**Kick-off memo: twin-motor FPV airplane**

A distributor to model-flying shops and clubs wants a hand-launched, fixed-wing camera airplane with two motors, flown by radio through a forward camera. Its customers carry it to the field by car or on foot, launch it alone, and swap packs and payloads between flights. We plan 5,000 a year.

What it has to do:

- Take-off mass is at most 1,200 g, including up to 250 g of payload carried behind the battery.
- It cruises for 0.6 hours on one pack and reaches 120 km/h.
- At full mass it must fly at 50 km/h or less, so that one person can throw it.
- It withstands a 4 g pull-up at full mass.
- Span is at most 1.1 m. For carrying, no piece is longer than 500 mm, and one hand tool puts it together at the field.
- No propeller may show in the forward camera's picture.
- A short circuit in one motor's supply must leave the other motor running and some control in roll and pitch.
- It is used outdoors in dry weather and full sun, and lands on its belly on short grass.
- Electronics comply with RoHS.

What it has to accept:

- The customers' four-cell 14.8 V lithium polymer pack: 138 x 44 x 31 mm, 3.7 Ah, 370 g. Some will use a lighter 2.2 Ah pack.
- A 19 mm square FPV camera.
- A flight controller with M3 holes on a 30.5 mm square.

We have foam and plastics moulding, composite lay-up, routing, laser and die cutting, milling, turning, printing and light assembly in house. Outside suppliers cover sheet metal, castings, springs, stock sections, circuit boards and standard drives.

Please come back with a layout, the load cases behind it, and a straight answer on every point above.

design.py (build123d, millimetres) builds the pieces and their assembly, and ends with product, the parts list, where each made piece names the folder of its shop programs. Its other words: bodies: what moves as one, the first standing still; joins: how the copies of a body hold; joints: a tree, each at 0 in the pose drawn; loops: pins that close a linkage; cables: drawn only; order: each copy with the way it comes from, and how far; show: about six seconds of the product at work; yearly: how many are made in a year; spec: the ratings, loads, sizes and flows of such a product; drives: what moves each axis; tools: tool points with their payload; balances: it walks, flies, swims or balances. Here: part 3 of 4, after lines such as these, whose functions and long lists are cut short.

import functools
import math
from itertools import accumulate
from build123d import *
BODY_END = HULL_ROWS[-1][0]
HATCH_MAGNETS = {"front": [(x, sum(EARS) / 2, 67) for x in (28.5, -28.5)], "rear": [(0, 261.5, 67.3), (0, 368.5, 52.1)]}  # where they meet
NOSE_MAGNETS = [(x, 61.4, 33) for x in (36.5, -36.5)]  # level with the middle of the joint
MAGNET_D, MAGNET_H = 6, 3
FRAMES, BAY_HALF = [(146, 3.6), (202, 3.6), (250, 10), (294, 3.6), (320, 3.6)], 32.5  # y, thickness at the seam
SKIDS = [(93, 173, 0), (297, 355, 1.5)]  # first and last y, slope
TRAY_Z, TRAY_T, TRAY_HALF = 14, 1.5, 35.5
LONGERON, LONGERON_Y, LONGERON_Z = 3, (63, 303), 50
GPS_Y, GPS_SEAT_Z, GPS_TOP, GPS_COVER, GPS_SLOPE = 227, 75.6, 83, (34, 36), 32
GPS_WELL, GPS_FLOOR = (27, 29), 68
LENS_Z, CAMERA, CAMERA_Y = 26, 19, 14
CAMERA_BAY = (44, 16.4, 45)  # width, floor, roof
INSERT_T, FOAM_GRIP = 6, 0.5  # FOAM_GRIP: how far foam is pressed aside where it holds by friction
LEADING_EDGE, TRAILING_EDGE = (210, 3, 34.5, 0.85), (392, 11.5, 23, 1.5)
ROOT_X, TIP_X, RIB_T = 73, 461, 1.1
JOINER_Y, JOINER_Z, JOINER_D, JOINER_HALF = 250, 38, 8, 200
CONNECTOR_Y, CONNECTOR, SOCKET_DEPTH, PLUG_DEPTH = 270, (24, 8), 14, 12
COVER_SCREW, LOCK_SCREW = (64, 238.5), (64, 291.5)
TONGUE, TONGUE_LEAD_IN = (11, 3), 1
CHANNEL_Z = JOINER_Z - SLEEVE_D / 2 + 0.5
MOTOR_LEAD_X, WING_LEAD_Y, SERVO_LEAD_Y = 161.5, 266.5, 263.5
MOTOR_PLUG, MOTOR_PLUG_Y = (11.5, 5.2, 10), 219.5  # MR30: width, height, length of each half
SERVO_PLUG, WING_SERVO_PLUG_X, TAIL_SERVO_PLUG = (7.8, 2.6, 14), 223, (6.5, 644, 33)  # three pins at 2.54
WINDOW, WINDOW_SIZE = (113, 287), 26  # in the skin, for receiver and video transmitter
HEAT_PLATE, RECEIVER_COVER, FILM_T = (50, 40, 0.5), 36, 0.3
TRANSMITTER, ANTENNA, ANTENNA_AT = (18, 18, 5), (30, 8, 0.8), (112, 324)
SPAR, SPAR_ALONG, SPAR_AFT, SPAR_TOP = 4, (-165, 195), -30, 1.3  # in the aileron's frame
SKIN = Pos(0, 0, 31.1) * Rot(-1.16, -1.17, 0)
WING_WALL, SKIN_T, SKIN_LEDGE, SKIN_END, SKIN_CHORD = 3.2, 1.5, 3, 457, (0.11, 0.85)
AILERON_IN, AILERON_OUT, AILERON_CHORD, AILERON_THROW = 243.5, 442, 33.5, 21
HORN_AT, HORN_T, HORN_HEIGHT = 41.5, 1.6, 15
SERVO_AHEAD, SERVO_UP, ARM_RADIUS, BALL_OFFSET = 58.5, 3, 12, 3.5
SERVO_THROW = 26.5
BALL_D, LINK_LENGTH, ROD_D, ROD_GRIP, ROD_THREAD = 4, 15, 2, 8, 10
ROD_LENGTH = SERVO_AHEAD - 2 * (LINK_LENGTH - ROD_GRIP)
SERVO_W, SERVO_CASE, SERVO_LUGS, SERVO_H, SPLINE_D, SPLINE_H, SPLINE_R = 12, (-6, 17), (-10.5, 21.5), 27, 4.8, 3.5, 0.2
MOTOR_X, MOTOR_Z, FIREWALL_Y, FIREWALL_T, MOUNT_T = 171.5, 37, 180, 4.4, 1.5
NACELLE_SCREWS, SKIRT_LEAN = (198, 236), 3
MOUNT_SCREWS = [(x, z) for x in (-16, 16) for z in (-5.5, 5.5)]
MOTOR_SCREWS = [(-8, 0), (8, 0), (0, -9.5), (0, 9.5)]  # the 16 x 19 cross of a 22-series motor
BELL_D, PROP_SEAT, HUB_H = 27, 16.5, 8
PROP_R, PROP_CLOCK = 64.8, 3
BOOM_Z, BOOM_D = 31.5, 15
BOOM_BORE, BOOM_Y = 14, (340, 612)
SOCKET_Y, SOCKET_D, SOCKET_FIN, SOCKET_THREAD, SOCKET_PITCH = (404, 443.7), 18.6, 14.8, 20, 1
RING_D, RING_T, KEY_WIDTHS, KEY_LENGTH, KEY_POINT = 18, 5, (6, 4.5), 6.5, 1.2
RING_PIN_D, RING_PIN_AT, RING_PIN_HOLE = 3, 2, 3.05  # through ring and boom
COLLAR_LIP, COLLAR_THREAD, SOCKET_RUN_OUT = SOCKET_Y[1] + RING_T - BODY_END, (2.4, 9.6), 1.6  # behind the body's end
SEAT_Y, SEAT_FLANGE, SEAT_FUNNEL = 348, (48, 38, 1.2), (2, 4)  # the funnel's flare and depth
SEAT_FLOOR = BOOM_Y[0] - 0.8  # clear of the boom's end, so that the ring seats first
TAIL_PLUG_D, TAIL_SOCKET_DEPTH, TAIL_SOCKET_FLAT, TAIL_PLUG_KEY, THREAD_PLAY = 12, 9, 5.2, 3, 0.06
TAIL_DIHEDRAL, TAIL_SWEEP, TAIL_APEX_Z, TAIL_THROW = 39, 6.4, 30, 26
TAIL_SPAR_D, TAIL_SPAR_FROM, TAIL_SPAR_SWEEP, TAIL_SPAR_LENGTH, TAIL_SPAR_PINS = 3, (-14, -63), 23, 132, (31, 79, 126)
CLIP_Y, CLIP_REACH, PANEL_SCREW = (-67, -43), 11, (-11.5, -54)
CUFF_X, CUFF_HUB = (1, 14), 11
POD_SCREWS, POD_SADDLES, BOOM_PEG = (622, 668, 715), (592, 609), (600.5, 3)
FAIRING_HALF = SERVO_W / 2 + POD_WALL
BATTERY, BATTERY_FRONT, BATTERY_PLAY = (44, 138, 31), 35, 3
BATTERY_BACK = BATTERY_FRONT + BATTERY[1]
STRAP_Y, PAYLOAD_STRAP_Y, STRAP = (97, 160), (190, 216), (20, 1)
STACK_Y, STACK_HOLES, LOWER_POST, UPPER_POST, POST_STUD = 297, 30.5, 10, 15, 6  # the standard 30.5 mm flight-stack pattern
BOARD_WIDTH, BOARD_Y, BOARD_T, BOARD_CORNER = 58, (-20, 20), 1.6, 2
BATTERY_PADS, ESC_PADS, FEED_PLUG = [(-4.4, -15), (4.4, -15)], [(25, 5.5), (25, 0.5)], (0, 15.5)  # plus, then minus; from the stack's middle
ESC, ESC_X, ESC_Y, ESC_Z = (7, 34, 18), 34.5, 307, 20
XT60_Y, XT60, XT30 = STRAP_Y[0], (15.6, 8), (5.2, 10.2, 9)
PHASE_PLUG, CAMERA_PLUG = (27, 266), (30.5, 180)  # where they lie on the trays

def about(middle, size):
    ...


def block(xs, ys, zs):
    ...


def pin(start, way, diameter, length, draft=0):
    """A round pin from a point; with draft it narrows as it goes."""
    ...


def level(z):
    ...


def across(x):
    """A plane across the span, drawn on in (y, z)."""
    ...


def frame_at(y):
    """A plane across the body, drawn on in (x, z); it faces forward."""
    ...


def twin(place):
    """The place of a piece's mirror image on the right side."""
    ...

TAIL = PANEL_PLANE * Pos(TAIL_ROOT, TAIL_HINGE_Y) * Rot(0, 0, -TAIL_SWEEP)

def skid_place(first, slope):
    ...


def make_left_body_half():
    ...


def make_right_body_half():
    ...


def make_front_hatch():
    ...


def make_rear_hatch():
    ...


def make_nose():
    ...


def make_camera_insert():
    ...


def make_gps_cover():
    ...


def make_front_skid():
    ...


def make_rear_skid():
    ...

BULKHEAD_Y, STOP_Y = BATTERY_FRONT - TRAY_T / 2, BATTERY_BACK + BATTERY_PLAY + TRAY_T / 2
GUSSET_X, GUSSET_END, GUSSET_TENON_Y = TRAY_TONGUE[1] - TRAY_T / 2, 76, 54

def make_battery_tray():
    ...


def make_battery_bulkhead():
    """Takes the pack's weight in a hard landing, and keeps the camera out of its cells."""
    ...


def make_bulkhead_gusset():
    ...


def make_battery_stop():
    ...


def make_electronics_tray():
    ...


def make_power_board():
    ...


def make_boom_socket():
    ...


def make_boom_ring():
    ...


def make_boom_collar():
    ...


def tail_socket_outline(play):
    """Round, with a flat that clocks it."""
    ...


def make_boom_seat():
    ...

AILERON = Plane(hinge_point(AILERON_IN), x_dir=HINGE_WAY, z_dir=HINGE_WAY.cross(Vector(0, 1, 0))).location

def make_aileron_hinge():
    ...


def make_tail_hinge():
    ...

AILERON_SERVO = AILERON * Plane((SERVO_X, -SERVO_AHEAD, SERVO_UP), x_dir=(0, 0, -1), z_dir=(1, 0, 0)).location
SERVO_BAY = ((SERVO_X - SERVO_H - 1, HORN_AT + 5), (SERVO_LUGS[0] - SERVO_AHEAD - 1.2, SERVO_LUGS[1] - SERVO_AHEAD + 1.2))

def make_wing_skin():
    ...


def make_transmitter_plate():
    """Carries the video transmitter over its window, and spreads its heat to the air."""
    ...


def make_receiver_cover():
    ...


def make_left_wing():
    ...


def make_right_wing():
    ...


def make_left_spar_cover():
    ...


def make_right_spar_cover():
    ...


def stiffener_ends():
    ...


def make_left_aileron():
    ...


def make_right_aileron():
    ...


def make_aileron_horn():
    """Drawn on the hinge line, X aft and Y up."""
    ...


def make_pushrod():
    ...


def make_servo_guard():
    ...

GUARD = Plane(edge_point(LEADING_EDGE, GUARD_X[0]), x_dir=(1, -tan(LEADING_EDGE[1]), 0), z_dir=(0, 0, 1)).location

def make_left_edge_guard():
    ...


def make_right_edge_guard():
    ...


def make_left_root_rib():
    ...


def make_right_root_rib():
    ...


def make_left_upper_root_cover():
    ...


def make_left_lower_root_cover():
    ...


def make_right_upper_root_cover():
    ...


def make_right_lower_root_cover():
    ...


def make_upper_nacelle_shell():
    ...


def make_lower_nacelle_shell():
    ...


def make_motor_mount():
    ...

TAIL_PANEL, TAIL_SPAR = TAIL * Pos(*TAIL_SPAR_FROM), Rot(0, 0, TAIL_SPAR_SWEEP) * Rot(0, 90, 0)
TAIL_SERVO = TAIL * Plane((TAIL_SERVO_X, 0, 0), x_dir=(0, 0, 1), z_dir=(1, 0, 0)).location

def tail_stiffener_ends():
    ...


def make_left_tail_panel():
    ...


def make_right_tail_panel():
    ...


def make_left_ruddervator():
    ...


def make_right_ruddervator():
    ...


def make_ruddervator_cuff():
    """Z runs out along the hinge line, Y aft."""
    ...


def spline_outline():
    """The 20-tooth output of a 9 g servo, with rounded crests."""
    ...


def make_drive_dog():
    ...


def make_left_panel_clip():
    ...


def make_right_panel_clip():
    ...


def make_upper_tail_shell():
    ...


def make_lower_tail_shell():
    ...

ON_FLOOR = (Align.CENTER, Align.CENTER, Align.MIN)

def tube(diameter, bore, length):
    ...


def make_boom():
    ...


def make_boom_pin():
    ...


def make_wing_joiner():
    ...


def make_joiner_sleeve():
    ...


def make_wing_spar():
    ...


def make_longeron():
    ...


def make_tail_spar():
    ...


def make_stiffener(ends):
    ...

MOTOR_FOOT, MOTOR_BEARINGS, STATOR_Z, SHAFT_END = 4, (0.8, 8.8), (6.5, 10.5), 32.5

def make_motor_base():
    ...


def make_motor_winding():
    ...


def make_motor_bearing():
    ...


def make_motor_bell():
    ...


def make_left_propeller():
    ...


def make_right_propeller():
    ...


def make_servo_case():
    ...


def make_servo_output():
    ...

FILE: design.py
def make_servo_arm():
    with BuildPart() as part:
        with BuildSketch(level(SPLINE_H)):
            Circle(3.5)
            Polygon((0, -3), (0, 3), (-ARM_RADIUS, 2.2), (-ARM_RADIUS, -2.2), align=None)
            with Locations((-ARM_RADIUS, 0)):
                Circle(2.3)
            with Locations((0, 0), (-ARM_RADIUS, 0)):
                Circle(1.05, mode=Mode.SUBTRACT)
        extrude(amount=HORN_T)
        with BuildSketch(level(0.4)):
            Circle(3.5)
            add(spline_outline(), mode=Mode.SUBTRACT)
        extrude(amount=SPLINE_H - 0.4)
    return part.part


BALL_SPAN = 2 * BALL_OFFSET - HORN_T


def make_link_ball():
    with BuildPart() as part:
        Sphere(BALL_D / 2)
        Cylinder(1.45, BALL_SPAN)
        Hole(1.03)
    return part.part


def make_ball_link():
    with BuildPart() as part:
        Cylinder(3.1, 2.2)
        add(pin((0, 2.6, 0), (0, 1, 0), 2, 2.4, -20))
        add(pin((0, 5, 0), (0, 1, 0), 4, LINK_LENGTH - 5))
        Sphere(BALL_D / 2 + 0.03, mode=Mode.SUBTRACT)
        add(pin((0, LINK_LENGTH, 0), (0, -1, 0), ROD_D, ROD_GRIP + 1), mode=Mode.SUBTRACT)
    return part.part


# ---------------------------------------------------------------- bought: electrics

WING_PINS = [((0, y), 2) for y in (-8.5, -5, -1.5)] + [((x, y), 1) for x in (-1.3, 1.3) for y in (3.5, 6, 8.5)]
TAIL_PINS = [((x, y), 1) for x in (-2.54, 0, 2.54) for y in (-1.3, 1.3)]
MOTOR_PINS, SERVO_PINS = [((x, 0), 2) for x in (-3.5, 0, 3.5)], [((x, 0), 0.7) for x in (-2.54, 0, 2.54)]
XT30_PINS = [((0, y), 2) for y in about(0, ESC_PADS[0][1] - ESC_PADS[1][1])]


def contacts(pins, length, play=0):
    return [pin((*at, 0), (0, 0, -1), diameter + play, length + abs(play)) for at, diameter in pins]


def make_wing_plug():
    with BuildPart() as part:
        Box(CONNECTOR[1], CONNECTOR[0], PLUG_DEPTH, align=ON_FLOOR)
        add(contacts(WING_PINS, 6))
    return part.part


def make_wing_socket():
    with BuildPart() as part:
        with Locations((0, 0, -SOCKET_DEPTH)):
            Box(CONNECTOR[1], CONNECTOR[0], SOCKET_DEPTH, align=ON_FLOOR)
        with Locations((0, 0, -10.5)):  # ears that lie between the covers' walls
            Box(CONNECTOR[1], CONNECTOR[0] + 3, 8.6, align=ON_FLOOR)
        add(contacts(WING_PINS, 6, 0.02), mode=Mode.SUBTRACT)
    return part.part


def make_tail_plug():
    with BuildPart() as part:
        add(block(about(0, TAIL_PLUG_KEY), (-BOOM_D, 0), (0.4, TAIL_PLUG_KEY)))  # key
        Cylinder(BOOM_D / 2 - 0.1, 8, align=ON_FLOOR, mode=Mode.INTERSECT)
        Cylinder(BOOM_BORE / 2 - 0.03, 8, align=ON_FLOOR)
        add(contacts(TAIL_PINS, 5))
    return part.part


def make_tail_socket():
    with BuildPart() as part:
        extrude(tail_socket_outline(0), amount=-TAIL_SOCKET_DEPTH)
        add(contacts(TAIL_PINS, 5, 0.02), mode=Mode.SUBTRACT)
        add([pin((*at, 0), (0, 0, -1), 2.2, 0.7, 45) for at, _ in TAIL_PINS], mode=Mode.SUBTRACT)  # lead-ins
    return part.part


def lead_plug(size, pins):
    with BuildPart() as part:
        Box(*size, align=ON_FLOOR)
        add(contacts(pins, 5))
    return part.part


def lead_socket(size, pins):
    with BuildPart() as part:
        with Locations((0, 0, -size[2])):
            Box(*size, align=ON_FLOOR)
        add(contacts(pins, 5, -0.02), mode=Mode.SUBTRACT)
    return part.part


def make_controller_socket():
    with BuildPart() as part:
        add(lead_socket(XT30, XT30_PINS))
        add([pin((*at, -XT30[2]), (0, 0, -1), 1.7, BOARD_T + 1.4) for at, _ in XT30_PINS])  # solder tails
    return part.part


def rounded_box(width, length, height, radius):
    with BuildPart() as part:
        Box(width, length, height, align=ON_FLOOR)
        fillet(part.edges().filter_by(Axis.Y), radius)
    return part.part


def make_battery_socket():
    with BuildPart() as part:
        Box(*XT60, 16, align=ON_FLOOR)
        Box(XT60[0] - 2, XT60[1] - 2, 8, align=ON_FLOOR, mode=Mode.SUBTRACT)
    return part.part


def make_battery_plug():
    with BuildPart() as part:
        Box(XT60[0] - 1.96, XT60[1] - 1.96, 7.9, align=ON_FLOOR)
        with Locations((0, 0, -8)):
            Box(*XT60, 8, align=ON_FLOOR)
    return part.part


def make_battery_strap():
    width, thick = STRAP
    with BuildPart() as part:
        with BuildSketch(frame_at(0)):
            RectangleRounded(BATTERY[0] + 2 * thick, BATTERY[2] + TRAY_T + 2 * thick, 1.5)
            RectangleRounded(BATTERY[0], BATTERY[2] + TRAY_T, 0.5, mode=Mode.SUBTRACT)
        extrude(amount=width / 2, both=True)
    return part.part


def make_flight_controller():
    with BuildPart() as part:
        with BuildSketch():
            RectangleRounded(37, 37, 3)
            with GridLocations(STACK_HOLES, STACK_HOLES, 2, 2):
                Circle(1.6, mode=Mode.SUBTRACT)
        extrude(amount=BOARD_T)
        with BuildSketch(level(BOARD_T)):  # processor and gyro
            Rectangle(10, 10)
            with Locations((-7, -9)):
                Rectangle(3, 3)
        extrude(amount=1.4)
        with BuildSketch(level(BOARD_T)):  # sockets along the edges
            with PolarLocations(16, 4):
                Rectangle(4.5, 21)
        extrude(amount=3.5)
    return part.part


def make_satellite_receiver():
    with BuildPart() as part:
        Box(20, 20, 3, align=ON_FLOOR)
        Box(18, 18, 7, align=ON_FLOOR)
    return part.part


def make_video_transmitter():
    with BuildPart() as part:
        Box(*TRANSMITTER, align=ON_FLOOR)
        with Locations((0, TRANSMITTER[1] / 2 - 3, TRANSMITTER[2])):  # U.FL socket
            Cylinder(1, 1.2, align=ON_FLOOR)
    return part.part


def make_video_antenna():
    with BuildPart() as part:
        Box(*ANTENNA, align=ON_FLOOR)
    return part.part


def make_camera():
    with BuildPart() as part:
        with Locations((0, 0, -2 * INSERT_T)):
            Box(CAMERA, CAMERA, 2 * INSERT_T, align=ON_FLOOR)
        Cylinder(6.5, 7.5, align=ON_FLOOR)
    return part.part


def make_camera_lens():
    with BuildPart() as part:
        Cylinder(4.6, 4, align=ON_FLOOR)
        fillet(part.edges().sort_by(Axis.Z)[-1], 1.5)
    return part.part


# ---------------------------------------------------------------- bought: fastenings

def screw(diameter, length, head, high, point=0.3):
    """Its origin is under the head, and the shank points down."""
    with BuildPart() as part:
        with BuildSketch(Plane.XZ):
            Polygon((0, -length), (max(diameter / 2 - point, 0.2), -length), (diameter / 2, point * (2 if point > 0.5 else 1) - length), (diameter / 2, 0),
                    (head / 2, 0), (head / 2, high / 2), (head / 3.2, high), (0, high), align=None)
        revolve(axis=Axis.Z)
        with BuildSketch(level(high)):
            Rectangle(head / 2, head / 8)
            Rectangle(head / 8, head / 2)
        extrude(amount=-high / 2, mode=Mode.SUBTRACT)
    return part.part


def hexagon(flats, bore, height):
    with BuildPart() as part:
        with BuildSketch():
            RegularPolygon(flats / 2, 6, major_radius=False)
            Circle(bore / 2, mode=Mode.SUBTRACT)
        extrude(amount=height)
    return part.part


def lock_nut(flats, bore, height, collar):
    with BuildPart() as part:
        add(hexagon(flats, bore, height))
        with Locations((0, 0, height)):
            Cone(0.47 * flats, 0.4 * flats, collar, align=ON_FLOOR)
        Hole(bore / 2)
    return part.part


def make_upper_post():
    with BuildPart() as part:
        add(hexagon(5, 3, UPPER_POST))
        Cylinder(1.6, UPPER_POST - 7, align=ON_FLOOR)
        add(pin((0, 0, 0), (0, 0, -1), 3, POST_STUD))
    return part.part


def make_insert():
    with BuildPart() as part:
        with BuildSketch():
            Circle(2)
            Circle(1.5, mode=Mode.SUBTRACT)
        extrude(amount=-4)
    return part.part


# ---------------------------------------------------------------- places

def pair(*places):
    """Places on the left side, then their mirror images."""
    return [*places, *map(twin, places)]


def pointing(start, way):
    return Plane(start, z_dir=way).location


HERE, FLIP, AFT, FORWARD, OUTWARD = Location(), Rot(180, 0, 0), Rot(-90, 0, 0), Rot(90, 0, 0), Rot(0, 90, 0)
MOUNT = Pos(MOTOR_X, FIREWALL_Y, MOTOR_Z) * FORWARD
MOTOR = MOUNT * Pos(0, 0, MOUNT_T)
MOTORS = [MOTOR, twin(MOTOR) * Rot(0, 0, 90)]
PROPELLER = MOTOR * Pos(0, 0, PROP_SEAT + HUB_H / 2) * Rot(0, 0, PROP_CLOCK)
NACELLE = Pos(MOTOR_X, 0, 0)
ARM_BALL, HORN_BALL = (AILERON * Pos(HORN_AT + BALL_OFFSET, aft, HORN_HEIGHT) * OUTWARD for aft in (-SERVO_AHEAD, 0))
HORN = AILERON * Plane((HORN_AT, 0, 0), x_dir=(0, 1, 0), z_dir=(1, 0, 0)).location
CUFF = TAIL * Pos(CUFF_X[0], 0, 0) * Plane((0, 0, 0), x_dir=(0, 0, -1), z_dir=(1, 0, 0)).location
SERVO_MIDDLE = (AILERON * Pos(*(sum(ends) / 2 for ends in SERVO_BAY))).position
SERVO_GUARD = SKIN * Pos(SERVO_MIDDLE.X, SERVO_MIDDLE.Y, -FILM_T) * Rot(0, 0, -TRAILING_EDGE[1])
STACK = [Pos(x, STACK_Y + y, 0) for x in about(0, STACK_HOLES) for y in about(0, STACK_HOLES)]
DECK_Z = TRAY_Z + TRAY_T
BOARD_Z = DECK_Z + LOWER_POST
CONTROLLER_Z = BOARD_Z + BOARD_T + UPPER_POST
PACK_TOP = DECK_Z + BATTERY[2]
BATTERY_JOINT = Pos(0, XT60_Y, PACK_TOP + STRAP[1] + XT60[1] / 2) * Rot(0, 0, 90) * AFT
CONTROLLER_JOINT = Pos(ESC_PADS[0][0], STACK_Y + (ESC_PADS[0][1] + ESC_PADS[1][1]) / 2, BOARD_Z + BOARD_T + XT30[2])
MOTOR_JOINTS = [Pos(MOTOR_LEAD_X, MOTOR_PLUG_Y, CHANNEL_Z - 0.2 - MOTOR_PLUG[1] / 2) * FORWARD, Pos(*PHASE_PLUG, DECK_Z + MOTOR_PLUG[1] / 2) * FORWARD]
CAMERA_JOINT = Pos(*CAMERA_PLUG, DECK_Z + SERVO_PLUG[1] / 2) * FORWARD
SERVO_JOINTS = [Pos(WING_SERVO_PLUG_X, SERVO_LEAD_Y, JOINER_Z + 1 - SERVO_PLUG[0] / 2) * OUTWARD, Pos(*TAIL_SERVO_PLUG) * AFT * Rot(0, 0, 90)]
MAGNET_SEATS = [seat for seats in HATCH_MAGNETS.values() for seat in seats]


def on_boom(y):
    return Pos(0, y, BOOM_Z) * AFT


def turned_over(place, thick):
    """The places of a flat piece on the left side and, turned over, on the right."""
    return [place, twin(place) * Pos(0, 0, thick) * Rot(0, 180, 0)]


def laid(frame, ends):
    return frame * pointing(ends[0], ends[1] - ends[0])


if __name__ == "__main__":
    short_tapping, long_tapping = screw(2.2, 6.5, 4.2, 1.8, 0.9), screw(2.2, 9.5, 4.2, 1.8, 0.9)
    button_screw, magnet, insert = screw(3, 5, 5.7, 1.65), tube(MAGNET_D, 0, MAGNET_H), make_insert()
    motor_base, motor_winding, motor_bearing, motor_bell = make_motor_base(), make_motor_winding(), make_motor_bearing(), make_motor_bell()
    servo_case, servo_output, link_ball, ball_link = make_servo_case(), make_servo_output(), make_link_ball(), make_ball_link()
    link_screw, link_nut, servo_screw, lock_screw = screw(2, 10, 4, 1.6, 0.25), lock_nut(4, 2, 1.6, 0.6), screw(2, 5, 4, 1.6, 0.25), screw(3, 10, 5.6, 2.4)
    lower_post, upper_post = hexagon(5, 3, LOWER_POST), make_upper_post()
    assembly = Compound(children=[
        HERE * make_left_body_half(),  # Left body half-1
        HERE * make_right_body_half(),  # Right body half-1
        HERE * make_nose(),  # Nose-1
        HERE * make_front_hatch(),  # Front hatch-1
        HERE * make_rear_hatch(),  # Rear hatch-1
        Pos(0, GPS_Y, GPS_SEAT_Z) * make_gps_cover(),  # GPS cover-1
        skid_place(SKIDS[0][0], SKIDS[0][2]) * make_front_skid(),  # Front skid-1
        skid_place(SKIDS[1][0], SKIDS[1][2]) * make_rear_skid(),  # Rear skid-1
        Pos(0, 0, TRAY_Z) * make_battery_tray(),  # Battery tray-1
        Pos(0, BULKHEAD_Y + TRAY_T / 2, DECK_Z) * FORWARD * make_battery_bulkhead(),  # Battery bulkhead-1
        *[Pos(0, 0, DECK_Z) * across(x - TRAY_T / 2).location * make_bulkhead_gusset() for x in (GUSSET_X, -GUSSET_X)],  # Bulkhead gusset
        Pos(0, STOP_Y + TRAY_T / 2, DECK_Z) * FORWARD * make_battery_stop(),  # Battery stop-1
        Pos(0, STACK_Y, TRAY_Z) * make_electronics_tray(),  # Electronics tray-1
        *[place * make_longeron() for place in pair(Pos(BAY_HALF + LONGERON / 2, LONGERON_Y[0], LONGERON_Z) * AFT)],  # Longeron
        *[place * magnet for place in (*(Pos(*seat) * FLIP for seat in MAGNET_SEATS), *(Pos(*seat) * AFT for seat in NOSE_MAGNETS))],  # Body magnet
        *[place * magnet for place in (*(Pos(*seat) for seat in MAGNET_SEATS), *(Pos(*seat) * FORWARD for seat in NOSE_MAGNETS))],  # Cover magnet
        *[Pos(0, CAMERA_Y + INSERT_T * k, sum(CAMERA_BAY[1:]) / 2) * FORWARD * make_camera_insert() for k in (1, 2)],  # Camera insert
        Pos(0, CAMERA_Y, LENS_Z) * FORWARD * make_camera(),  # Camera-1
        Pos(0, CAMERA_Y - 7.5, LENS_Z) * FORWARD * make_camera_lens(),  # Camera lens-1
        CAMERA_JOINT * lead_plug(SERVO_PLUG, SERVO_PINS),  # Camera plug-1
        CAMERA_JOINT * lead_socket(SERVO_PLUG, SERVO_PINS),  # Camera socket-1
        Pos(0, BATTERY_FRONT + BATTERY[1] / 2, DECK_Z) * rounded_box(*BATTERY, 3),  # Battery-1
        *[Pos(0, y, TRAY_Z + (BATTERY[2] + TRAY_T) / 2) * make_battery_strap() for y in STRAP_Y],  # Battery strap
        BATTERY_JOINT * make_battery_plug(),  # Battery plug-1
        BATTERY_JOINT * make_battery_socket(),  # Battery socket-1
        Pos(0, STACK_Y, BOARD_Z) * make_power_board(),  # Power board-1
        *[place * make_controller_socket() for place in pair(CONTROLLER_JOINT)],  # Controller socket
        *[place * lead_plug(XT30, XT30_PINS) for place in pair(CONTROLLER_JOINT)],  # Controller plug
        Pos(0, STACK_Y, CONTROLLER_Z) * make_flight_controller(),  # Flight controller-1
        *[place * Pos(0, 0, DECK_Z) * lower_post for place in STACK],  # Lower post
        *[place * Pos(0, 0, BOARD_Z + BOARD_T) * upper_post for place in STACK],  # Upper post
        *[place * Pos(0, 0, z) * way * button_screw for z, way in ((TRAY_Z, FLIP), (CONTROLLER_Z + BOARD_T, HERE)) for place in STACK],  # Stack screw, thread lock
        *[place * rounded_box(*ESC, 2) for place in pair(Pos(ESC_X, ESC_Y, ESC_Z))],  # Speed controller
        Pos(0, GPS_Y - 2.5, GPS_FLOOR) * make_satellite_receiver(),  # Satellite receiver-1
        HERE * make_left_upper_root_cover(),  # Left upper root cover-1
        HERE * make_right_upper_root_cover(),  # Right upper root cover-1
        HERE * make_left_lower_root_cover(),  # Left lower root cover-1
        HERE * make_right_lower_root_cover(),  # Right lower root cover-1
        *[place * long_tapping for place in pair(Pos(*COVER_SCREW, JOINER_Z - 2.5) * FLIP)],  # Cover screw
        *[place * insert for place in pair(Pos(*LOCK_SCREW, JOINER_Z + TONGUE[1] / 2) * FLIP)],  # Lock insert
        *[place * lock_screw for place in pair(Pos(*LOCK_SCREW, JOINER_Z - 4.5) * FLIP)],  # Wing lock screw
        *[place * make_wing_socket() for place in pair(Pos(ROOT_X - 0.1, CONNECTOR_Y, JOINER_Z) * OUTWARD)],  # Wing socket
        Pos(-JOINER_HALF, JOINER_Y, JOINER_Z) * OUTWARD * make_wing_joiner(),  # Wing joiner-1
        HERE * make_left_wing(),  # Left wing-1
        HERE * make_right_wing(),  # Right wing-1
        HERE * make_left_root_rib(),  # Left root rib-1
        HERE * make_right_root_rib(),  # Right root rib-1
        HERE * make_left_spar_cover(),  # Left spar cover-1
        HERE * make_right_spar_cover(),  # Right spar cover-1
        GUARD * make_left_edge_guard(),  # Left edge guard-1
        twin(GUARD) * make_right_edge_guard(),  # Right edge guard-1
        *[place * make_joiner_sleeve() for place in pair(Pos(ROOT_X, JOINER_Y, JOINER_Z) * OUTWARD)],  # Joiner sleeve
        *[place * make_wing_spar() for place in pair(AILERON * Pos(SPAR_ALONG[0], SPAR_AFT, SPAR_TOP - SPAR / 2) * OUTWARD)],  # Wing spar
        *[place * make_wing_plug() for place in pair(Pos(ROOT_X, CONNECTOR_Y, JOINER_Z) * OUTWARD)],  # Wing plug
        *[place * make_wing_skin() for place in turned_over(SKIN, SKIN_T)],  # Wing skin
        SKIN * Pos(*WINDOW, -HEAT_PLATE[2]) * make_transmitter_plate(),  # Transmitter plate-1
        SKIN * Pos(*WINDOW) * make_video_transmitter(),  # Video transmitter-1
        SKIN * Pos(*ANTENNA_AT, SKIN_T) * make_video_antenna(),  # Video antenna-1
        twin(SKIN * Pos(*WINDOW, -FILM_T)) * make_receiver_cover(),  # Receiver cover-1
        twin(SKIN * Pos(*WINDOW)) * rounded_box(12, TRANSMITTER[1], 4, 1),  # Radio receiver-1
        AILERON * make_left_aileron(),  # Left aileron-1
        twin(AILERON) * make_right_aileron(),  # Right aileron-1
        *[place * make_aileron_hinge() for place in (AILERON, twin(AILERON) * Rot(0, 180, 0))],  # Aileron hinge
        *[place * make_stiffener(stiffener_ends()) for place in pair(laid(AILERON, stiffener_ends()))],  # Aileron stiffener
        *[place * make_aileron_horn() for place in (HORN, twin(HORN) * Rot(0, 180, 0))],  # Aileron horn
        *[place * servo_case for place in (*pair(AILERON_SERVO), *pair(TAIL_SERVO))],  # Servo
        *[place * servo_output for place in (*pair(AILERON_SERVO), *pair(TAIL_SERVO))],  # Servo output
        *[place * Pos(0, 0, SPLINE_H + HORN_T) * servo_screw for place in (*pair(AILERON_SERVO), *pair(TAIL_SERVO))],  # Servo screw
        *[place * make_servo_arm() for place in (AILERON_SERVO, twin(AILERON_SERVO) * Rot(0, 0, 180))],  # Servo arm
        *[place * lead_plug(SERVO_PLUG, SERVO_PINS) for joint in SERVO_JOINTS for place in pair(joint)],  # Servo plug
        *[place * lead_socket(SERVO_PLUG, SERVO_PINS) for joint in SERVO_JOINTS for place in pair(joint)],  # Servo socket
        *[place * make_servo_guard() for place in pair(SERVO_GUARD)],  # Servo guard
        *[place * link_ball for place in pair(ARM_BALL, HORN_BALL)],  # Link ball
        *[place * ball_link for place in pair(ARM_BALL, HORN_BALL * Rot(0, 0, 180))],  # Ball link
        *[place * Pos(0, 0, BALL_SPAN / 2) * link_screw for place in pair(ARM_BALL, HORN_BALL)],  # Link screw
        *[place * Pos(0, 0, -BALL_SPAN / 2 - HORN_T) * FLIP * link_nut for place in pair(ARM_BALL, HORN_BALL)],  # Link nut
        *[place * make_pushrod() for place in pair(ARM_BALL * Pos(0, LINK_LENGTH - ROD_GRIP, 0) * AFT)],  # Pushrod
        *[place * make_upper_nacelle_shell() for place in pair(NACELLE)],  # Upper nacelle shell
        *[place * make_lower_nacelle_shell() for place in pair(NACELLE)],  # Lower nacelle shell
        *[place * long_tapping for place in pair(*(Pos(MOTOR_X, y, MOTOR_Z + 2.5) for y in NACELLE_SCREWS))],  # Nacelle screw
        *[place * make_motor_mount() for place in turned_over(MOUNT, MOUNT_T)],  # Motor mount
        *[place * short_tapping for place in pair(*(MOTOR * Pos(*at) for at in MOUNT_SCREWS))],  # Mount screw
        *[place * Pos(*at, -MOUNT_T) * FLIP * button_screw for place in MOTORS for at in MOTOR_SCREWS],  # Motor screw, thread lock
        *[place * motor_base for place in MOTORS],  # Motor base
        *[place * motor_winding for place in MOTORS],  # Motor stator
        *[place * Pos(0, 0, z) * motor_bearing for place in MOTORS for z in MOTOR_BEARINGS],  # Motor bearing
        *[place * motor_bell for place in MOTORS],  # Motor rotor
        *[place * lead_plug(MOTOR_PLUG, MOTOR_PINS) for joint in MOTOR_JOINTS for place in pair(joint)],  # Motor plug
        *[place * lead_socket(MOTOR_PLUG, MOTOR_PINS) for joint in MOTOR_JOINTS for place in pair(joint)],  # Motor socket
        PROPELLER * make_left_propeller(),  # Left propeller-1
        twin(PROPELLER) * make_right_propeller(),  # Right propeller-1
        *[place * Pos(0, 0, HUB_H / 2) * lock_nut(8, 5, 4.7, 1.5) for place in pair(PROPELLER)],  # Propeller nut
        on_boom(SEAT_Y) * make_boom_seat(),  # Boom seat-1
        on_boom(SEAT_FLOOR) * make_tail_socket(),  # Tail socket-1
        on_boom(BODY_END) * make_boom_socket(),  # Boom socket-1
        on_boom(BOOM_Y[0]) * make_boom(),  # Boom-1
        on_boom(BOOM_Y[0]) * make_tail_plug(),  # Tail plug-1
        on_boom(SOCKET_Y[1]) * make_boom_ring(),  # Boom ring-1
        Pos(0.25 - RING_D / 2, SOCKET_Y[1] + RING_PIN_AT, BOOM_Z) * OUTWARD * make_boom_pin(),  # Boom pin-1
        on_boom(BODY_END) * make_boom_collar(),  # Boom collar-1
        HERE * make_upper_tail_shell(),  # Upper tail shell-1
        HERE * make_lower_tail_shell(),  # Lower tail shell-1
        *[Pos(0, y, BOOM_Z - 2.5) * FLIP * long_tapping for y in POD_SCREWS],  # Housing screw
        *[place * make_drive_dog() for place in pair(TAIL_SERVO)],  # Drive dog
        TAIL_PANEL * make_left_tail_panel(),  # Left tail panel-1
        twin(TAIL_PANEL) * make_right_tail_panel(),  # Right tail panel-1
        *[place * make_tail_spar() for place in pair(TAIL_PANEL * TAIL_SPAR)],  # Tail spar
        TAIL * make_left_panel_clip(),  # Left panel clip-1
        twin(TAIL) * make_right_panel_clip(),  # Right panel clip-1
        *[place * insert for place in pair(TAIL * Pos(*PANEL_SCREW, -5.8) * FLIP)],  # Panel insert
        *[place * button_screw for place in pair(TAIL * Pos(*PANEL_SCREW, -FAIRING_HALF) * FLIP)],  # Panel screw
        TAIL * make_left_ruddervator(),  # Left ruddervator-1
        twin(TAIL) * make_right_ruddervator(),  # Right ruddervator-1
        *[place * make_tail_hinge() for place in (TAIL, twin(TAIL) * Rot(0, 180, 0))],  # Tail hinge
        *[place * make_stiffener(tail_stiffener_ends()) for place in pair(laid(TAIL, tail_stiffener_ends()))],  # Ruddervator stiffener
        *[place * make_ruddervator_cuff() for place in pair(CUFF)],  # Ruddervator cuff
    ])


# ---------------------------------------------------------------- product

SIDES = [("Left", "left", 1, 1), ("Right", "right", 2, -1)]  # name, joint's name, copy number, hand
WHITE, BLACK, CARBON = "#f2f2f0 plastic", "#2a2a2c plastic", "#1e1e20 plastic"
MOTOR_NAME = "brushless outrunner motor 2204 1870 KV, 4S 14.8 V, 200 W, sensorless"
SERVO_NAME = "micro servo 9 g, metal gears 300:1, potentiometer, 5 V, 0.22 N m"
LINK_NAME = "ball link M2 with 4 mm brass ball"
CAMERA_NAME = "FPV camera 19 mm, 5 V 1 W"


def made(name, material, finish, **more):
    return {name: {"folder": name.lower().replace(" ", "_"), "material": material, "finish": finish, **more}}


def handed(name, material, finish, **more):
    return {**made(f"Left {name}", material, finish, **more), **made(f"Right {name}", material, finish, **more)}


def unit(name, finish, material, grams, **more):
    return {"bought": name, "finish": finish, "material": material, "grams": grams, **more}


def carbon(name, grams):
    return unit(f"carbon fibre {name}", CARBON, "carbon fibre", grams)


def thread(male, d, pitch, start, end):
    return {"male": male, "d": d, "pitch": pitch, "from": list(start), "to": list(end)}


def at(place, hand=1, point=(0, 0, 0)):
    x, y, z = (place * Pos(*point)).position
    return [hand * x, y, z]


def way(place, hand=1, vector=(0, 0, 1)):
    return [b - a for a, b in zip(at(place, hand), at(place, hand, vector))]


def copies(name, first, count=1):
    return [f"{name}-{first + k}" for k in range(count)]


def put(names, source=None, travel=30):
    names = [names] if isinstance(names, str) else names
    return {"put": names, "from": list(source), "travel": travel} if source else {"put": names}


def group(name, steps, source, travel):
    return [{"group": name, "steps": steps}, put(f"@{name}", source, travel)]

UP, DOWN, AHEAD, BEHIND, LEFT, RIGHT = (0, 0, 1), (0, 0, -1), (0, -1, 0), (0, 1, 0), (1, 0, 0), (-1, 0, 0)

pieces = {
    **handed("body half", "foam", WHITE), **handed("wing", "foam", WHITE), **handed("spar cover", "foam", WHITE), **handed("aileron", "foam", WHITE),
    **handed("tail panel", "foam", WHITE), **handed("ruddervator", "foam", WHITE), **made("Wing skin", "foam", WHITE),
    **made("Nose", "foam", BLACK), **made("Front hatch", "foam", BLACK), **made("Rear hatch", "foam", BLACK), **made("Camera insert", "foam", "dark grey plastic"),
    **made("GPS cover", "ASA", BLACK), **handed("upper root cover", "ASA", BLACK), **handed("lower root cover", "ASA", BLACK), **handed("edge guard", "ASA", BLACK),
    **made("Upper nacelle shell", "ASA", BLACK), **made("Lower nacelle shell", "ASA", BLACK), **made("Upper tail shell", "ASA", BLACK), **made("Lower tail shell", "ASA", BLACK),
    **handed("root rib", "ASA", WHITE), **handed("panel clip", "PA6", BLACK), **made("Ruddervator cuff", "PA6", BLACK), **made("Drive dog", "acetal (POM)", WHITE),
    **made("Aileron horn", "PA6", BLACK), **made("Aileron hinge", "TPU", "#d8d8d6 plastic", flexible=True), **made("Tail hinge", "TPU", "#d8d8d6 plastic", flexible=True),
    **made("Boom seat", "PA6", BLACK), **made("Boom ring", "PA6", BLACK),
    **made("Boom socket", "PA6", BLACK, threads=[thread(True, SOCKET_THREAD, SOCKET_PITCH, (0, 0, SOCKET_Y[1] - BODY_END), (0, 0, SOCKET_RUN_OUT))]),
    **made("Boom collar", "PA6", BLACK, threads=[thread(False, SOCKET_THREAD, SOCKET_PITCH, *((0, 0, z) for z in COLLAR_THREAD))]),
    **made("Front skid", "PVC", "dark grey plastic"), **made("Rear skid", "PVC", "dark grey plastic"), **made("Servo guard", "PVC", WHITE), **made("Receiver cover", "PVC", WHITE),
    **made("Battery tray", "plywood", "plywood"), **made("Electronics tray", "plywood", "plywood"),
    **made("Battery bulkhead", "plywood", "plywood"), **made("Bulkhead gusset", "plywood", "plywood"), **made("Battery stop", "plywood", "plywood"),
    **made("Motor mount", "aluminium 5052-H32", "black anodised"), **made("Transmitter plate", "aluminium 5052-H32", "anodised aluminium"), **made("Power board", "FR4", "green plastic"),
    **made("Pushrod", "stainless steel 304", "stainless steel",
           threads=[thread(True, ROD_D, 0.4, (0, 0, 0), (0, 0, ROD_THREAD)), thread(True, ROD_D, 0.4, (0, 0, ROD_LENGTH), (0, 0, ROD_LENGTH - ROD_THREAD))]),
    "Boom": carbon("tube 15 x 14 x 272, roll-wrapped, drilled and notched", 9.6), "Boom pin": carbon("rod 3 x 17.5", 0.2),
    "Wing joiner": carbon("tube 8 x 6 x 400", 13.6), "Joiner sleeve": carbon("tube 9 x 8.1 x 127, roll-wrapped", 2.4),
    "Wing spar": carbon("square tube 4 x 4 x 360", 5), "Longeron": carbon("square tube 3 x 3 x 240", 2.2), "Tail spar": carbon("rod 3 x 132", 1.4),
    "Aileron stiffener": carbon("rod 1.5 x 145", 0.4), "Ruddervator stiffener": carbon("rod 1.5 x 118", 0.3),
    "Motor base": unit(MOTOR_NAME, "#303032 paint", "aluminium", 5, threads=[thread(False, 3, 0.5, (*p, 0), (*p, MOTOR_FOOT)) for p in MOTOR_SCREWS]),
    "Motor stator": unit(MOTOR_NAME, "#3a2418 paint", "copper", 11), "Motor bearing": unit(MOTOR_NAME, "steel", "steel", 0.5),
    "Motor rotor": unit(MOTOR_NAME, "#3c3c40 paint", "aluminium", 11, threads=[thread(True, 5, 0.8, (0, 0, SHAFT_END), (0, 0, PROP_SEAT + 5))]),
    "Left propeller": unit("three-blade propeller 5.1 x 4.2 inch, counter-clockwise", BLACK, "PC", 4.5),
    "Right propeller": unit("three-blade propeller 5.1 x 4.2 inch, clockwise", BLACK, "PC", 4.5),
    "Servo": unit(SERVO_NAME, "#202024 plastic", "PA6", 11.5),
    "Servo output": unit(SERVO_NAME, "brass", "brass", 0.7, threads=[thread(False, 2, 0.4, (0, 0, SPLINE_H), (0, 0, SPLINE_H - 5))]),
    "Servo arm": unit("servo arm, 20 teeth, 12 mm", WHITE, "PA6", 0.3), "Link ball": unit(LINK_NAME, "brass", "brass", 0.2),
    # The pushrod forms its own thread in the nylon, which keeps it from turning
    "Ball link": unit(LINK_NAME, BLACK, "PA6", 0.2, threads=[thread(False, ROD_D, 0.4, (0, LINK_LENGTH, 0), (0, LINK_LENGTH - ROD_GRIP - 1, 0))]),
    "Speed controller": unit("brushless speed controller 30 A, 2-4S, with low-voltage cut-off and 5 V 2 A regulator, sleeved", "#202024 plastic", "FR4", 18),
    "Flight controller": unit("flight controller 30.5 mm with gyro, accelerometer, barometer and two separate servo rails, 14.8 V 2 W", "#23306a plastic", "FR4", 9),
    "Satellite receiver": unit("GNSS module 20 x 20 with patch antenna, 5 V 0.2 W", "#c8b89a plastic", "ceramic", 7),
    "Radio receiver": unit("radio receiver 2.4 GHz with ceramic antenna, 5 V 0.3 W", "#202024 plastic", "FR4", 1.5),
    "Video transmitter": unit("video transmitter 5.8 GHz with U.FL socket, 5 V 2 W, 0.7 W until armed", "#606064 paint", "aluminium", 6),
    "Video antenna": unit("printed dipole antenna 5.8 GHz, self-adhesive, with coaxial lead and U.FL plug", BLACK, "FR4", 0.8),
    "Camera": unit(CAMERA_NAME, BLACK, "ABS", 7), "Camera lens": unit(CAMERA_NAME, "#1f6f70 plastic", "glass", 1),
    "Battery": unit("lithium polymer battery 4S 14.8 V 3.7 Ah 35C", "#0f6070 plastic", "lithium polymer", 370),
    "Battery strap": unit("hook-and-loop strap 20 x 200", BLACK, "fabric", 3),
    "Battery plug": unit("XT60 plug, 60 A", "#e0c020 plastic", "PA6", 3.5), "Battery socket": unit("XT60 socket, 60 A", "#e0c020 plastic", "PA6", 3.5),
    "Wing plug": unit("nine-pin plug, 3 x 20 A and 6 x 3 A", BLACK, "PA6", 3), "Wing socket": unit("nine-pin socket, 3 x 20 A and 6 x 3 A", BLACK, "PA6", 3.5),
    "Tail plug": unit("round six-pin plug with key, 3 A", BLACK, "PA6", 1.2), "Tail socket": unit("round six-pin socket with flat, 3 A", "#e0c020 plastic", "PA6", 1.2),
    "Motor plug": unit("MR30 plug, 3 x 15 A", "#e0c020 plastic", "PA6", 1), "Motor socket": unit("MR30 socket, 3 x 15 A", "#e0c020 plastic", "PA6", 1),
    "Controller plug": unit("XT30 plug, 15 A, 30 A peak", "#e0c020 plastic", "PA6", 0.9),
    "Controller socket": unit("XT30 socket for boards, upright, 15 A, 30 A peak", "#e0c020 plastic", "PA6", 0.9),
    "Camera plug": unit("three-pin servo plug 2.54, 3 A", BLACK, "PA6", 0.4), "Camera socket": unit("three-pin servo socket 2.54, 3 A", BLACK, "PA6", 0.4),
    "Servo plug": unit("three-pin servo plug 2.54, 3 A", BLACK, "PA6", 0.4), "Servo socket": unit("three-pin servo socket 2.54, 3 A", BLACK, "PA6", 0.4),
    "Lower post": unit("aluminium standoff M3 x 10, tapped through", "black anodised", "aluminium", 0.4, threads=[thread(False, 3, 0.5, (0, 0, 0), (0, 0, LOWER_POST))]),
    "Upper post": unit("aluminium standoff M3 x 15, with stud", "black anodised", "aluminium", 0.9,
                       threads=[thread(True, 3, 0.5, (0, 0, 0), (0, 0, -POST_STUD)), thread(False, 3, 0.5, (0, 0, UPPER_POST), (0, 0, UPPER_POST - 7))]),
    "Body magnet": {"bought": "MAGNET 6x3"}, "Cover magnet": {"bought": "MAGNET 6x3"}, "Lock insert": {"bought": "INSERT M3x4"}, "Panel insert": {"bought": "INSERT M3x4"},
    "Cover screw": {"bought": "TAPPING 2.2x9.5"}, "Nacelle screw": {"bought": "TAPPING 2.2x9.5"}, "Housing screw": {"bought": "TAPPING 2.2x9.5"},
    "Mount screw": {"bought": "TAPPING 2.2x6.5", "finish": "blackened steel"}, "Wing lock screw": {"bought": "ISO7045 M3x10"},
    # The thread lock is a dry patch, which doesn't harm ASA
    "Stack screw, thread lock": {"bought": "ISO7380 M3x5"}, "Motor screw, thread lock": {"bought": "ISO7380 M3x5"}, "Panel screw": {"bought": "ISO7380 M3x5", "finish": "blackened steel"},
    "Servo screw": {"bought": "ISO7045 M2x5"}, "Link screw": {"bought": "ISO7045 M2x10"}, "Link nut": {"bought": "ISO10511 M2"}, "Propeller nut": {"bought": "ISO7040 M5"},
}

# Glue is a slow-setting adhesive for polypropylene, on primed faces, and epoxy on carbon, nylon and plywood; the video transmitter sticks by thermal adhesive
# Speed controllers, receivers, servo and camera sockets, guards and covers stick by acrylic foam tape
# Plugs hold by their sprung contacts, brass inserts are knurled and set with heat, and the straps close by hook and loop
bodies, joints, loops, drives = {"airframe": []}, [], [], []
joins = [["Left body half-1", "Right body half-1", "glue"],
         # What lies in the seam is glued to both halves
         *([name, "Left body half-1", "glue"] for name in ("Battery tray-1", "Electronics tray-1", "Boom seat-1", "Boom socket-1", "Front skid-1", "Rear skid-1",
                                                          "Satellite receiver-1", *copies("Body magnet", 3, 2))),
         *([name, "Battery tray-1", "glue"] for name in ("Battery bulkhead-1", *copies("Bulkhead gusset", 1, 2), "Battery stop-1", "Camera socket-1")),
         *([name, "Battery bulkhead-1", "glue"] for name in copies("Bulkhead gusset", 1, 2)),
         *([f"Cover magnet-{k}", f"{name}-1", "glue"] for k, name in enumerate(("Front hatch", "Front hatch", "Rear hatch", "Rear hatch", "Nose", "Nose"), 1)),
         *([f"Cover magnet-{k}", f"Body magnet-{k}", "magnet"] for k in range(1, 7)),
         ["Camera insert-1", "Nose-1", "press"], ["Camera insert-2", "Nose-1", "press"], ["Camera-1", "Camera insert-1", "clamp"],  # both inserts squeeze it
         ["GPS cover-1", "Left body half-1", "clamp"], ["GPS cover-1", "Right body half-1", "clamp"],  # a push fit in the foam of both halves
         *([strap, name, "tie"] for strap in copies("Battery strap", 1, 2) for name in ("Battery-1", "Battery tray-1")),
         *([f"{name} plug-{k}", f"{name} socket-{k}", "press"] for name, count in (("Battery", 1), ("Controller", 2), ("Motor", 4), ("Servo", 4), ("Camera", 1))
           for k in range(1, count + 1)),
         # These plugs hang on their leads, and are lifted out through the hatches to be pulled apart
         ["Battery socket-1", "Battery strap-1", "rests"], *([name, "Electronics tray-1", "rests"] for name in copies("Motor socket", 3, 2)),
         ["Video transmitter-1", "Transmitter plate-1", "glue"], ["Transmitter plate-1", "Wing skin-1", "glue"], ["Video antenna-1", "Wing skin-1", "glue"],
         ["Radio receiver-1", "Receiver cover-1", "glue"], ["Receiver cover-1", "Wing skin-2", "glue"], ["Tail socket-1", "Boom seat-1", "glue"],
         ["Tail plug-1", "Boom-1", "glue"], ["Boom ring-1", "Boom-1", "glue"], ["Boom pin-1", "Boom ring-1", "glue"], ["Boom-1", "Lower tail shell-1", "glue"]]
wing_steps, root_steps, servo_steps, panel_steps, propeller_steps = [], [], [], [], []
for Side, side, n, hand in SIDES:
    wing, aileron, panel, ruddervator = (f"{Side} {name}-1" for name in ("wing", "aileron", "tail panel", "ruddervator"))
    arm_end, horn_end, tail = 2 * n - 1, 2 * n, n + 2
    bodies[f"{side} propeller"] = [f"Motor rotor-{n}", f"{Side} propeller-1", f"Propeller nut-{n}"]
    bodies[f"{side} servo arm"] = [f"Servo output-{n}", f"Servo arm-{n}", f"Servo screw-{n}", *(f"Link {name}-{arm_end}" for name in ("ball", "screw", "nut"))]
    bodies[f"{side} pushrod"] = [f"Pushrod-{n}", *copies("Ball link", arm_end, 2)]
    bodies[f"{side} aileron"] = [aileron, f"Aileron horn-{n}", f"Aileron stiffener-{n}", *(f"Link {name}-{horn_end}" for name in ("ball", "screw", "nut"))]
    bodies[f"{side} ruddervator"] = [ruddervator, f"Ruddervator cuff-{n}", f"Ruddervator stiffener-{n}", f"Drive dog-{n}", f"Servo output-{tail}", f"Servo screw-{tail}"]
    hinge_axis, tail_axis = ([hand * v for v in way(place, hand, (1, 0, 0))] for place in (AILERON, TAIL))
    joints += [
        {"name": f"{side} propeller", "type": "hinge", "on": "airframe", "moves": f"{side} propeller", "at": at(PROPELLER, hand), "axis": [0, -hand, 0]},
        {"name": f"{side} aileron servo", "type": "hinge", "on": "airframe", "moves": f"{side} servo arm", "at": at(AILERON_SERVO, hand), "axis": hinge_axis, "range": [-SERVO_THROW, SERVO_THROW]},
        {"name": f"{side} pushrod", "type": "hinge", "on": f"{side} servo arm", "moves": f"{side} pushrod", "at": at(ARM_BALL, hand), "axis": hinge_axis},
        {"name": f"{side} aileron", "type": "hinge", "on": "airframe", "moves": f"{side} aileron", "at": at(AILERON, hand, (100, 0, 0)), "axis": hinge_axis,
         "range": [-AILERON_THROW, AILERON_THROW], "flexes": f"Aileron hinge-{n}"},
        {"name": f"{side} ruddervator", "type": "hinge", "on": "airframe", "moves": f"{side} ruddervator", "at": at(TAIL, hand), "axis": tail_axis,
         "range": [-TAIL_THROW, TAIL_THROW], "flexes": f"Tail hinge-{n}"}]
    loops.append({"between": [f"{side} pushrod", f"{side} aileron"], "at": at(HORN_BALL, hand), "axis": hinge_axis, "type": "ball"})
    drives += [{"joint": f"{side} propeller", "by": [f"Motor stator-{n}", f"Motor rotor-{n}"], "rated": 0.05, "peak": 0.07, "speed": 126000},
               {"joint": f"{side} aileron servo", "by": [f"Servo-{n}", f"Servo output-{n}"], "rated": 0.07, "peak": 0.22, "speed": 550},
               {"joint": f"{side} ruddervator", "by": [f"Servo-{tail}", f"Servo output-{tail}"], "rated": 0.07, "peak": 0.22, "speed": 550}]
    joins += [*([name, f"{Side} body half-1", "glue"] for name in (f"Longeron-{n}", f"Speed controller-{n}", f"{Side} upper root cover-1", f"{Side} lower root cover-1",
                                                                f"Body magnet-{n}", f"Body magnet-{n + 4}")),
              [f"Controller socket-{n}", "Power board-1", "solder"],
              *([name, wing, "glue"] for name in (f"{Side} root rib-1", f"{Side} spar cover-1", f"{Side} edge guard-1", f"Joiner sleeve-{n}", f"Wing spar-{n}", f"Wing plug-{n}",
                                                  f"Servo-{n}", f"Aileron hinge-{n}", f"Motor socket-{n}", f"Servo socket-{n}", f"Wing skin-{n}")),
              *([name, aileron, "glue"] for name in (f"Aileron hinge-{n}", f"Aileron horn-{n}", f"Aileron stiffener-{n}")),
              *([name, ruddervator, "glue"] for name in (f"Tail hinge-{n}", f"Ruddervator cuff-{n}", f"Ruddervator stiffener-{n}")),
              [f"Servo guard-{n}", f"Wing skin-{n}", "glue"], [f"Joiner sleeve-{n}", f"{Side} root rib-1", "glue"], [f"Lock insert-{n}", f"{Side} upper root cover-1", "press"],
              [f"Tail spar-{n}", panel, "overmould"], [f"{Side} panel clip-1", panel, "glue"], [f"Tail spar-{n}", f"{Side} panel clip-1", "glue"], [f"Tail hinge-{n}", panel, "glue"],
              [f"Panel insert-{n}", f"{Side} panel clip-1", "press"], *([f"{name}-{tail}", "Lower tail shell-1", "glue"] for name in ("Servo", "Servo socket"))]

    out, inward = (hand, 0, 0), (-hand, 0, 0)
    hinge_out, hinge_in, hinge_aft, hinge_ahead, hinge_up, hinge_down = (way(AILERON, hand, v) for v in (LEFT, RIGHT, BEHIND, AHEAD, UP, DOWN))
    tail_out, tail_in, tail_aft, tail_ahead, tail_down = (way(TAIL, hand, v) for v in (LEFT, RIGHT, BEHIND, AHEAD, DOWN))
    root_steps += [put(f"{Side} lower root cover-1", DOWN), put(f"Wing socket-{n}", UP, 50),
                   *group(f"{side} upper cover", [put(f"{Side} upper root cover-1"), put(f"Lock insert-{n}", DOWN, 10)], UP, 45), put(f"Cover screw-{n}", DOWN),
                   {"put": [f"Speed controller-{n}"], "path": [[-12 * hand, 0, 0], [0, -6, 0], [0, 0, 60]]},
                   {"group": f"{side} phase lead", "steps": [put(f"Motor socket-{tail}"), put(f"Motor plug-{tail}", AHEAD, 8)]},
                   {"put": [f"@{side} phase lead"], "path": [[0, 0, 14], [-18 * hand, 0, 0], [0, 20, 0], [0, 0, 55]]}]
    antenna, (cover, radio) = [put("Video antenna-1", UP, 10)] * (n == 1), (("Transmitter plate-1", "Video transmitter-1"), ("Receiver cover-1", "Radio receiver-1"))[n - 1]
    mount_screws = copies("Mount screw", 4 * n - 3, 4)
    wing_steps += [*group(f"{side} wing", [
        put(wing), put(f"Joiner sleeve-{n}", DOWN), put(f"Wing spar-{n}", hinge_down), put(f"{Side} root rib-1", inward), put(f"Wing plug-{n}", inward),
        *group(f"{side} aileron servo", [put([f"Servo-{n}", f"Servo output-{n}"]), put(f"Servo arm-{n}", hinge_out, 10), put(f"Servo screw-{n}", hinge_out, 10)], hinge_down, 35),
        *group(f"{side} aileron lead", [put(f"Servo socket-{n}"), put(f"Servo plug-{n}", out, 8)], DOWN, 20),
        put(f"Motor socket-{n}", DOWN, 20), put(f"{Side} spar cover-1", DOWN),
        *group(f"{side} skin", [put(f"Wing skin-{n}"), *antenna], DOWN, 20), *group(f"{side} radio", [put(cover), put(radio, UP, 10)], DOWN, 20),
        put(f"Servo guard-{n}", DOWN), put(f"{Side} edge guard-1", AHEAD),
        *group(f"{side} aileron", [put(aileron), put(f"Aileron stiffener-{n}", hinge_down, 10), put(f"Aileron horn-{n}", hinge_up, 10), put(f"Aileron hinge-{n}", hinge_ahead, 15)], BEHIND, 50),
        *group(f"{side} pushrod", [put(f"Pushrod-{n}"), put([f"Ball link-{arm_end}", f"Link ball-{arm_end}"], hinge_ahead, 15),
                                   put([f"Ball link-{horn_end}", f"Link ball-{horn_end}"], hinge_aft, 15)], hinge_up, 15),
        put(copies("Link screw", arm_end, 2), hinge_out, 15), put(copies("Link nut", arm_end, 2), hinge_in, 10),
        put(f"Upper nacelle shell-{n}", UP),
        *group(f"{side} motor", [put([f"Motor base-{n}", f"Motor stator-{n}", *copies("Motor bearing", arm_end, 2), f"Motor rotor-{n}"]),
                                 put(f"Motor mount-{n}", BEHIND, 10), put(copies("Motor screw, thread lock", 4 * n - 3, 4), BEHIND, 10)], AHEAD, 20),
        # The motor's leads are laid into the pylon from below and plugged in before the lower shell closes over them
        put(mount_screws[1::2], AHEAD), {"put": [f"Motor plug-{n}"], "path": [[0, -5.5, 0], [0, 0, -20]]},
        put(f"Lower nacelle shell-{n}", DOWN), put(copies("Nacelle screw", arm_end, 2), UP), put(mount_screws[::2], AHEAD)], out, 135), put(f"Wing lock screw-{n}", DOWN)]
    servo_steps += group(f"{side} tail servo", [put([f"Servo-{tail}", f"Servo output-{tail}"]), put(f"Drive dog-{n}", tail_out, 10), put(f"Servo screw-{tail}", tail_out, 15)], UP, 45)
    servo_steps += group(f"{side} tail lead", [put(f"Servo socket-{tail}"), put(f"Servo plug-{tail}", BEHIND, 8)], UP, 40)
    panel_steps += [*group(f"{side} tail panel", [
        put(f"Tail spar-{n}"), put(panel, way(TAIL_PANEL * TAIL_SPAR, hand), TAIL_SPAR_LENGTH + 10),  # the panel is moulded round its spar
        *group(f"{side} panel clip", [put(f"{Side} panel clip-1"), put(f"Panel insert-{n}", tail_down, 10)], tail_in, 25),
        *group(f"{side} ruddervator", [put(ruddervator), put(f"Ruddervator stiffener-{n}", tail_down, 10), put(f"Ruddervator cuff-{n}", tail_in, 20),
                                       put(f"Tail hinge-{n}", tail_ahead, 15)], tail_aft, 20)], tail_out, 30), put(f"Panel screw-{n}", tail_down, 15)]
    propeller_steps += [put(f"{Side} propeller-1", AHEAD), put(f"Propeller nut-{n}", AHEAD)]

# The pack goes in nose first through the front hatch, and its tail is let down inside the stop
PACK_TILT, PACK_POLE = 24, (0, BATTERY_FRONT, 115)
# The collar is screwed onto its socket after the tail has gone in; the straps are threaded through the empty tray and closed over the pack
order = [
    put("Left body half-1"), put("Longeron-1", RIGHT, 45),
    *group("battery tray", [put("Battery tray-1"), put(["Battery bulkhead-1", "Battery stop-1"], UP, 10), put("Bulkhead gusset-1", LEFT, 15), put("Bulkhead gusset-2", RIGHT, 15)], RIGHT, 45),
    *group("electronics tray", [put("Electronics tray-1"), put(copies("Lower post", 1, 4), UP, 10), put(copies("Stack screw, thread lock", 1, 4), DOWN, 10)], RIGHT, 45),
    *group("boom seat", [put("Boom seat-1"), put("Tail socket-1", BEHIND, 30)], RIGHT, 40), put("Boom socket-1", RIGHT), put(copies("Body magnet", 3, 2), RIGHT, 10),
    *group("right body half", [put("Right body half-1"), put("Longeron-2", LEFT, 45)], RIGHT, 50),
    put(copies("Body magnet", 1, 2), UP, 15), put(copies("Body magnet", 5, 2), AHEAD, 15), put(["Front skid-1", "Rear skid-1"], DOWN, 10), *root_steps,
    # The board is built on the bench: its parts, sockets and supply cable are soldered with tin-silver-copper alloy SAC305, to RoHS; all else is plugged
    *group("power board", [put("Power board-1"), put(copies("Controller socket", 1, 2), UP, 10)], UP, 70), put(copies("Controller plug", 1, 2), UP, 50),
    put(copies("Upper post", 1, 4), UP, 70), put("Flight controller-1", UP, 50),
    put(copies("Stack screw, thread lock", 5, 4), UP, 50), put("Satellite receiver-1", UP), put("GPS cover-1", UP), put("Wing joiner-1", LEFT, 300), *wing_steps,
    *group("tail", [put("Lower tail shell-1"),
                    *group("boom", [put("Boom-1"), put("Tail plug-1", AHEAD, 15), put("Boom ring-1", AHEAD, 120), put("Boom pin-1", LEFT, 25), put("Boom collar-1", BEHIND, 190)], UP, 40),
                    *servo_steps, put("Upper tail shell-1", UP, 45), put(copies("Housing screw", 1, 3), DOWN), *panel_steps], BEHIND, 120),
    *group("nose", [put("Nose-1"), put(copies("Cover magnet", 5, 2), BEHIND, 20), put(["Camera-1", "Camera lens-1"], BEHIND, 75), put("Camera insert-1", BEHIND, 65),
                    put("Camera insert-2", BEHIND, 60)], AHEAD, 50),
    {"group": "camera lead", "steps": [put("Camera socket-1"), put("Camera plug-1", AHEAD, 8)]}, {"put": ["@camera lead"], "path": [[0, 0, 10], [-15, 0, 0], [0, 0, 60]]},
    {**put("Battery-1", way(Rot(PACK_TILT, 0, 0), 1, BEHIND), 150), "turn": {"at": list(PACK_POLE), "axis": list(LEFT), "angle": PACK_TILT}},
    {"put": copies("Battery strap", 1, 2), "in_place": "threaded"}, *group("battery lead", [put("Battery socket-1"), put("Battery plug-1", LEFT, 10)], UP, 40),
    *group("front hatch", [put("Front hatch-1"), put(copies("Cover magnet", 1, 2), DOWN, 15)], UP, 25),
    *group("rear hatch", [put("Rear hatch-1"), put(copies("Cover magnet", 3, 2), DOWN, 15)], UP, 25), *propeller_steps]


def cable(d, colour, hand, *points):
    """A wire on the airframe through (place, direction) points given for the left side."""
    return {"d": d, "finish": f"{colour} plastic",
            "through": [["airframe", [hand * p[0], p[1], p[2]], [hand * w[0], w[1], w[2]]] for p, w in points]}


def lead(colours, hand, *points):
    """Thin cores side by side through (place, direction, step from core to core) points."""
    return [cable(CORE_D, colour, hand, *((tuple(Vector(p) + Vector(step) * (k - (len(colours) - 1) / 2)), w) for p, w, step in points))
            for k, colour in enumerate(colours)]


# Rails
#   14.8 V, 28 A peak: battery, XT60, power board (shunts, storage, surge diode); the pack has no protection of its own, and the speed controllers cut off at low voltage
#   14.8 V, 14 A peak, twice: a 20 A fuse and an XT30 for each speed controller, so that a short on one side leaves the other side flying
#   14.8 V, 0.45 A: the flight controller, by a 1 A fuse that is tapped ahead of those two
#   5 V, 2 A, twice: each speed controller's regulator, through a servo rail of its own, to the aileron and ruddervator servo of its side (0.9 A each at stall)
#   5 V, 1 A: the flight controller's own regulator, to camera, video transmitter, radio receiver and satellite receiver (0.7 A in all)
# Loads
#   each motor, 14 A peak: its 30 A speed controller, three phase wires, MR30 in the rear bay, the nine-pin connector at the wing root, three wires in the wing,
#     MR30 in the nacelle
#   each aileron servo: flight controller output, three-core lead, the nine-pin connector, three-core lead in the wing, servo plug
#   each ruddervator servo: flight controller output, three-core lead, the six-pin connector in the boom's end, three-core lead through the boom, servo plug
#   video transmitter (left wing) and radio receiver (right wing): flight controller, the nine-pin connector's three spare pins; a coaxial lead to the video antenna
#   camera: flight controller, three-core lead, plug in the battery bay, lead with a loop that lets the nose come off
#   satellite receiver: flight controller, one lead
#   there is no stop button: arming, the radio's failsafe and the battery plug under the front hatch stop the drives
# Power wires have thin-wall insulation: 2.5 mm2 from the battery, 1.5 mm2 to the speed controllers, 0.75 mm2 to the motors
CORE_D, PHASE_D = 0.9, 1.8
PAD_Z, PORT_Z, PORT = BOARD_Z + BOARD_T, CONTROLLER_Z + BOARD_T + 2, 18.25
SOCKET_X, PLUG_X = ROOT_X - 0.1 - SOCKET_DEPTH, ROOT_X + PLUG_DEPTH
SERVO_CORES, SIGNAL_CORES, PIN_STEP = ("brown", "red", "orange"), ("black", "red", "yellow"), (0, 2.5, 0)
cables = []
for colour, (x, y), (esc_x, esc_y) in zip(("red", "black"), BATTERY_PADS, ESC_PADS):
    pole, z = math.copysign(3.6, x), BATTERY_JOINT.position.Z
    near, far = 19 - pole / 2, pole / 2 - 27
    cables += [cable(3, colour, 1, ((near - 3, BATTERY_BACK, PACK_TOP - 8), BEHIND), ((near - 2, BATTERY_BACK + 9, PACK_TOP + 1), UP), ((near, BATTERY_BACK - 2, z + 5), AHEAD),
                     ((near, XT60_Y + 15, z), AHEAD), ((8, XT60_Y + pole, z), RIGHT)),
               cable(3, colour, 1, ((-16, XT60_Y + pole, z), RIGHT), ((far, XT60_Y + 15, z), BEHIND), ((far, 230, z), BEHIND), ((x - 10, 260, 46), (0.5, 0.8, -0.3)),
                     ((x, STACK_Y + y - 8, PAD_Z + 9), (0.1, 0.9, -0.3)), ((x, STACK_Y + y, PAD_Z), DOWN))]
    cables += [cable(2.2, colour, hand, ((esc_x, STACK_Y + esc_y, PAD_Z + 2 * XT30[2]), UP), ((esc_x + 4.5, STACK_Y + esc_y + 5.5, 52), (0.65, 0.75, 0)),
                     ((ESC_X, STACK_Y + esc_y + 11, ESC_Z + ESC[2]), DOWN)) for hand in (1, -1)]
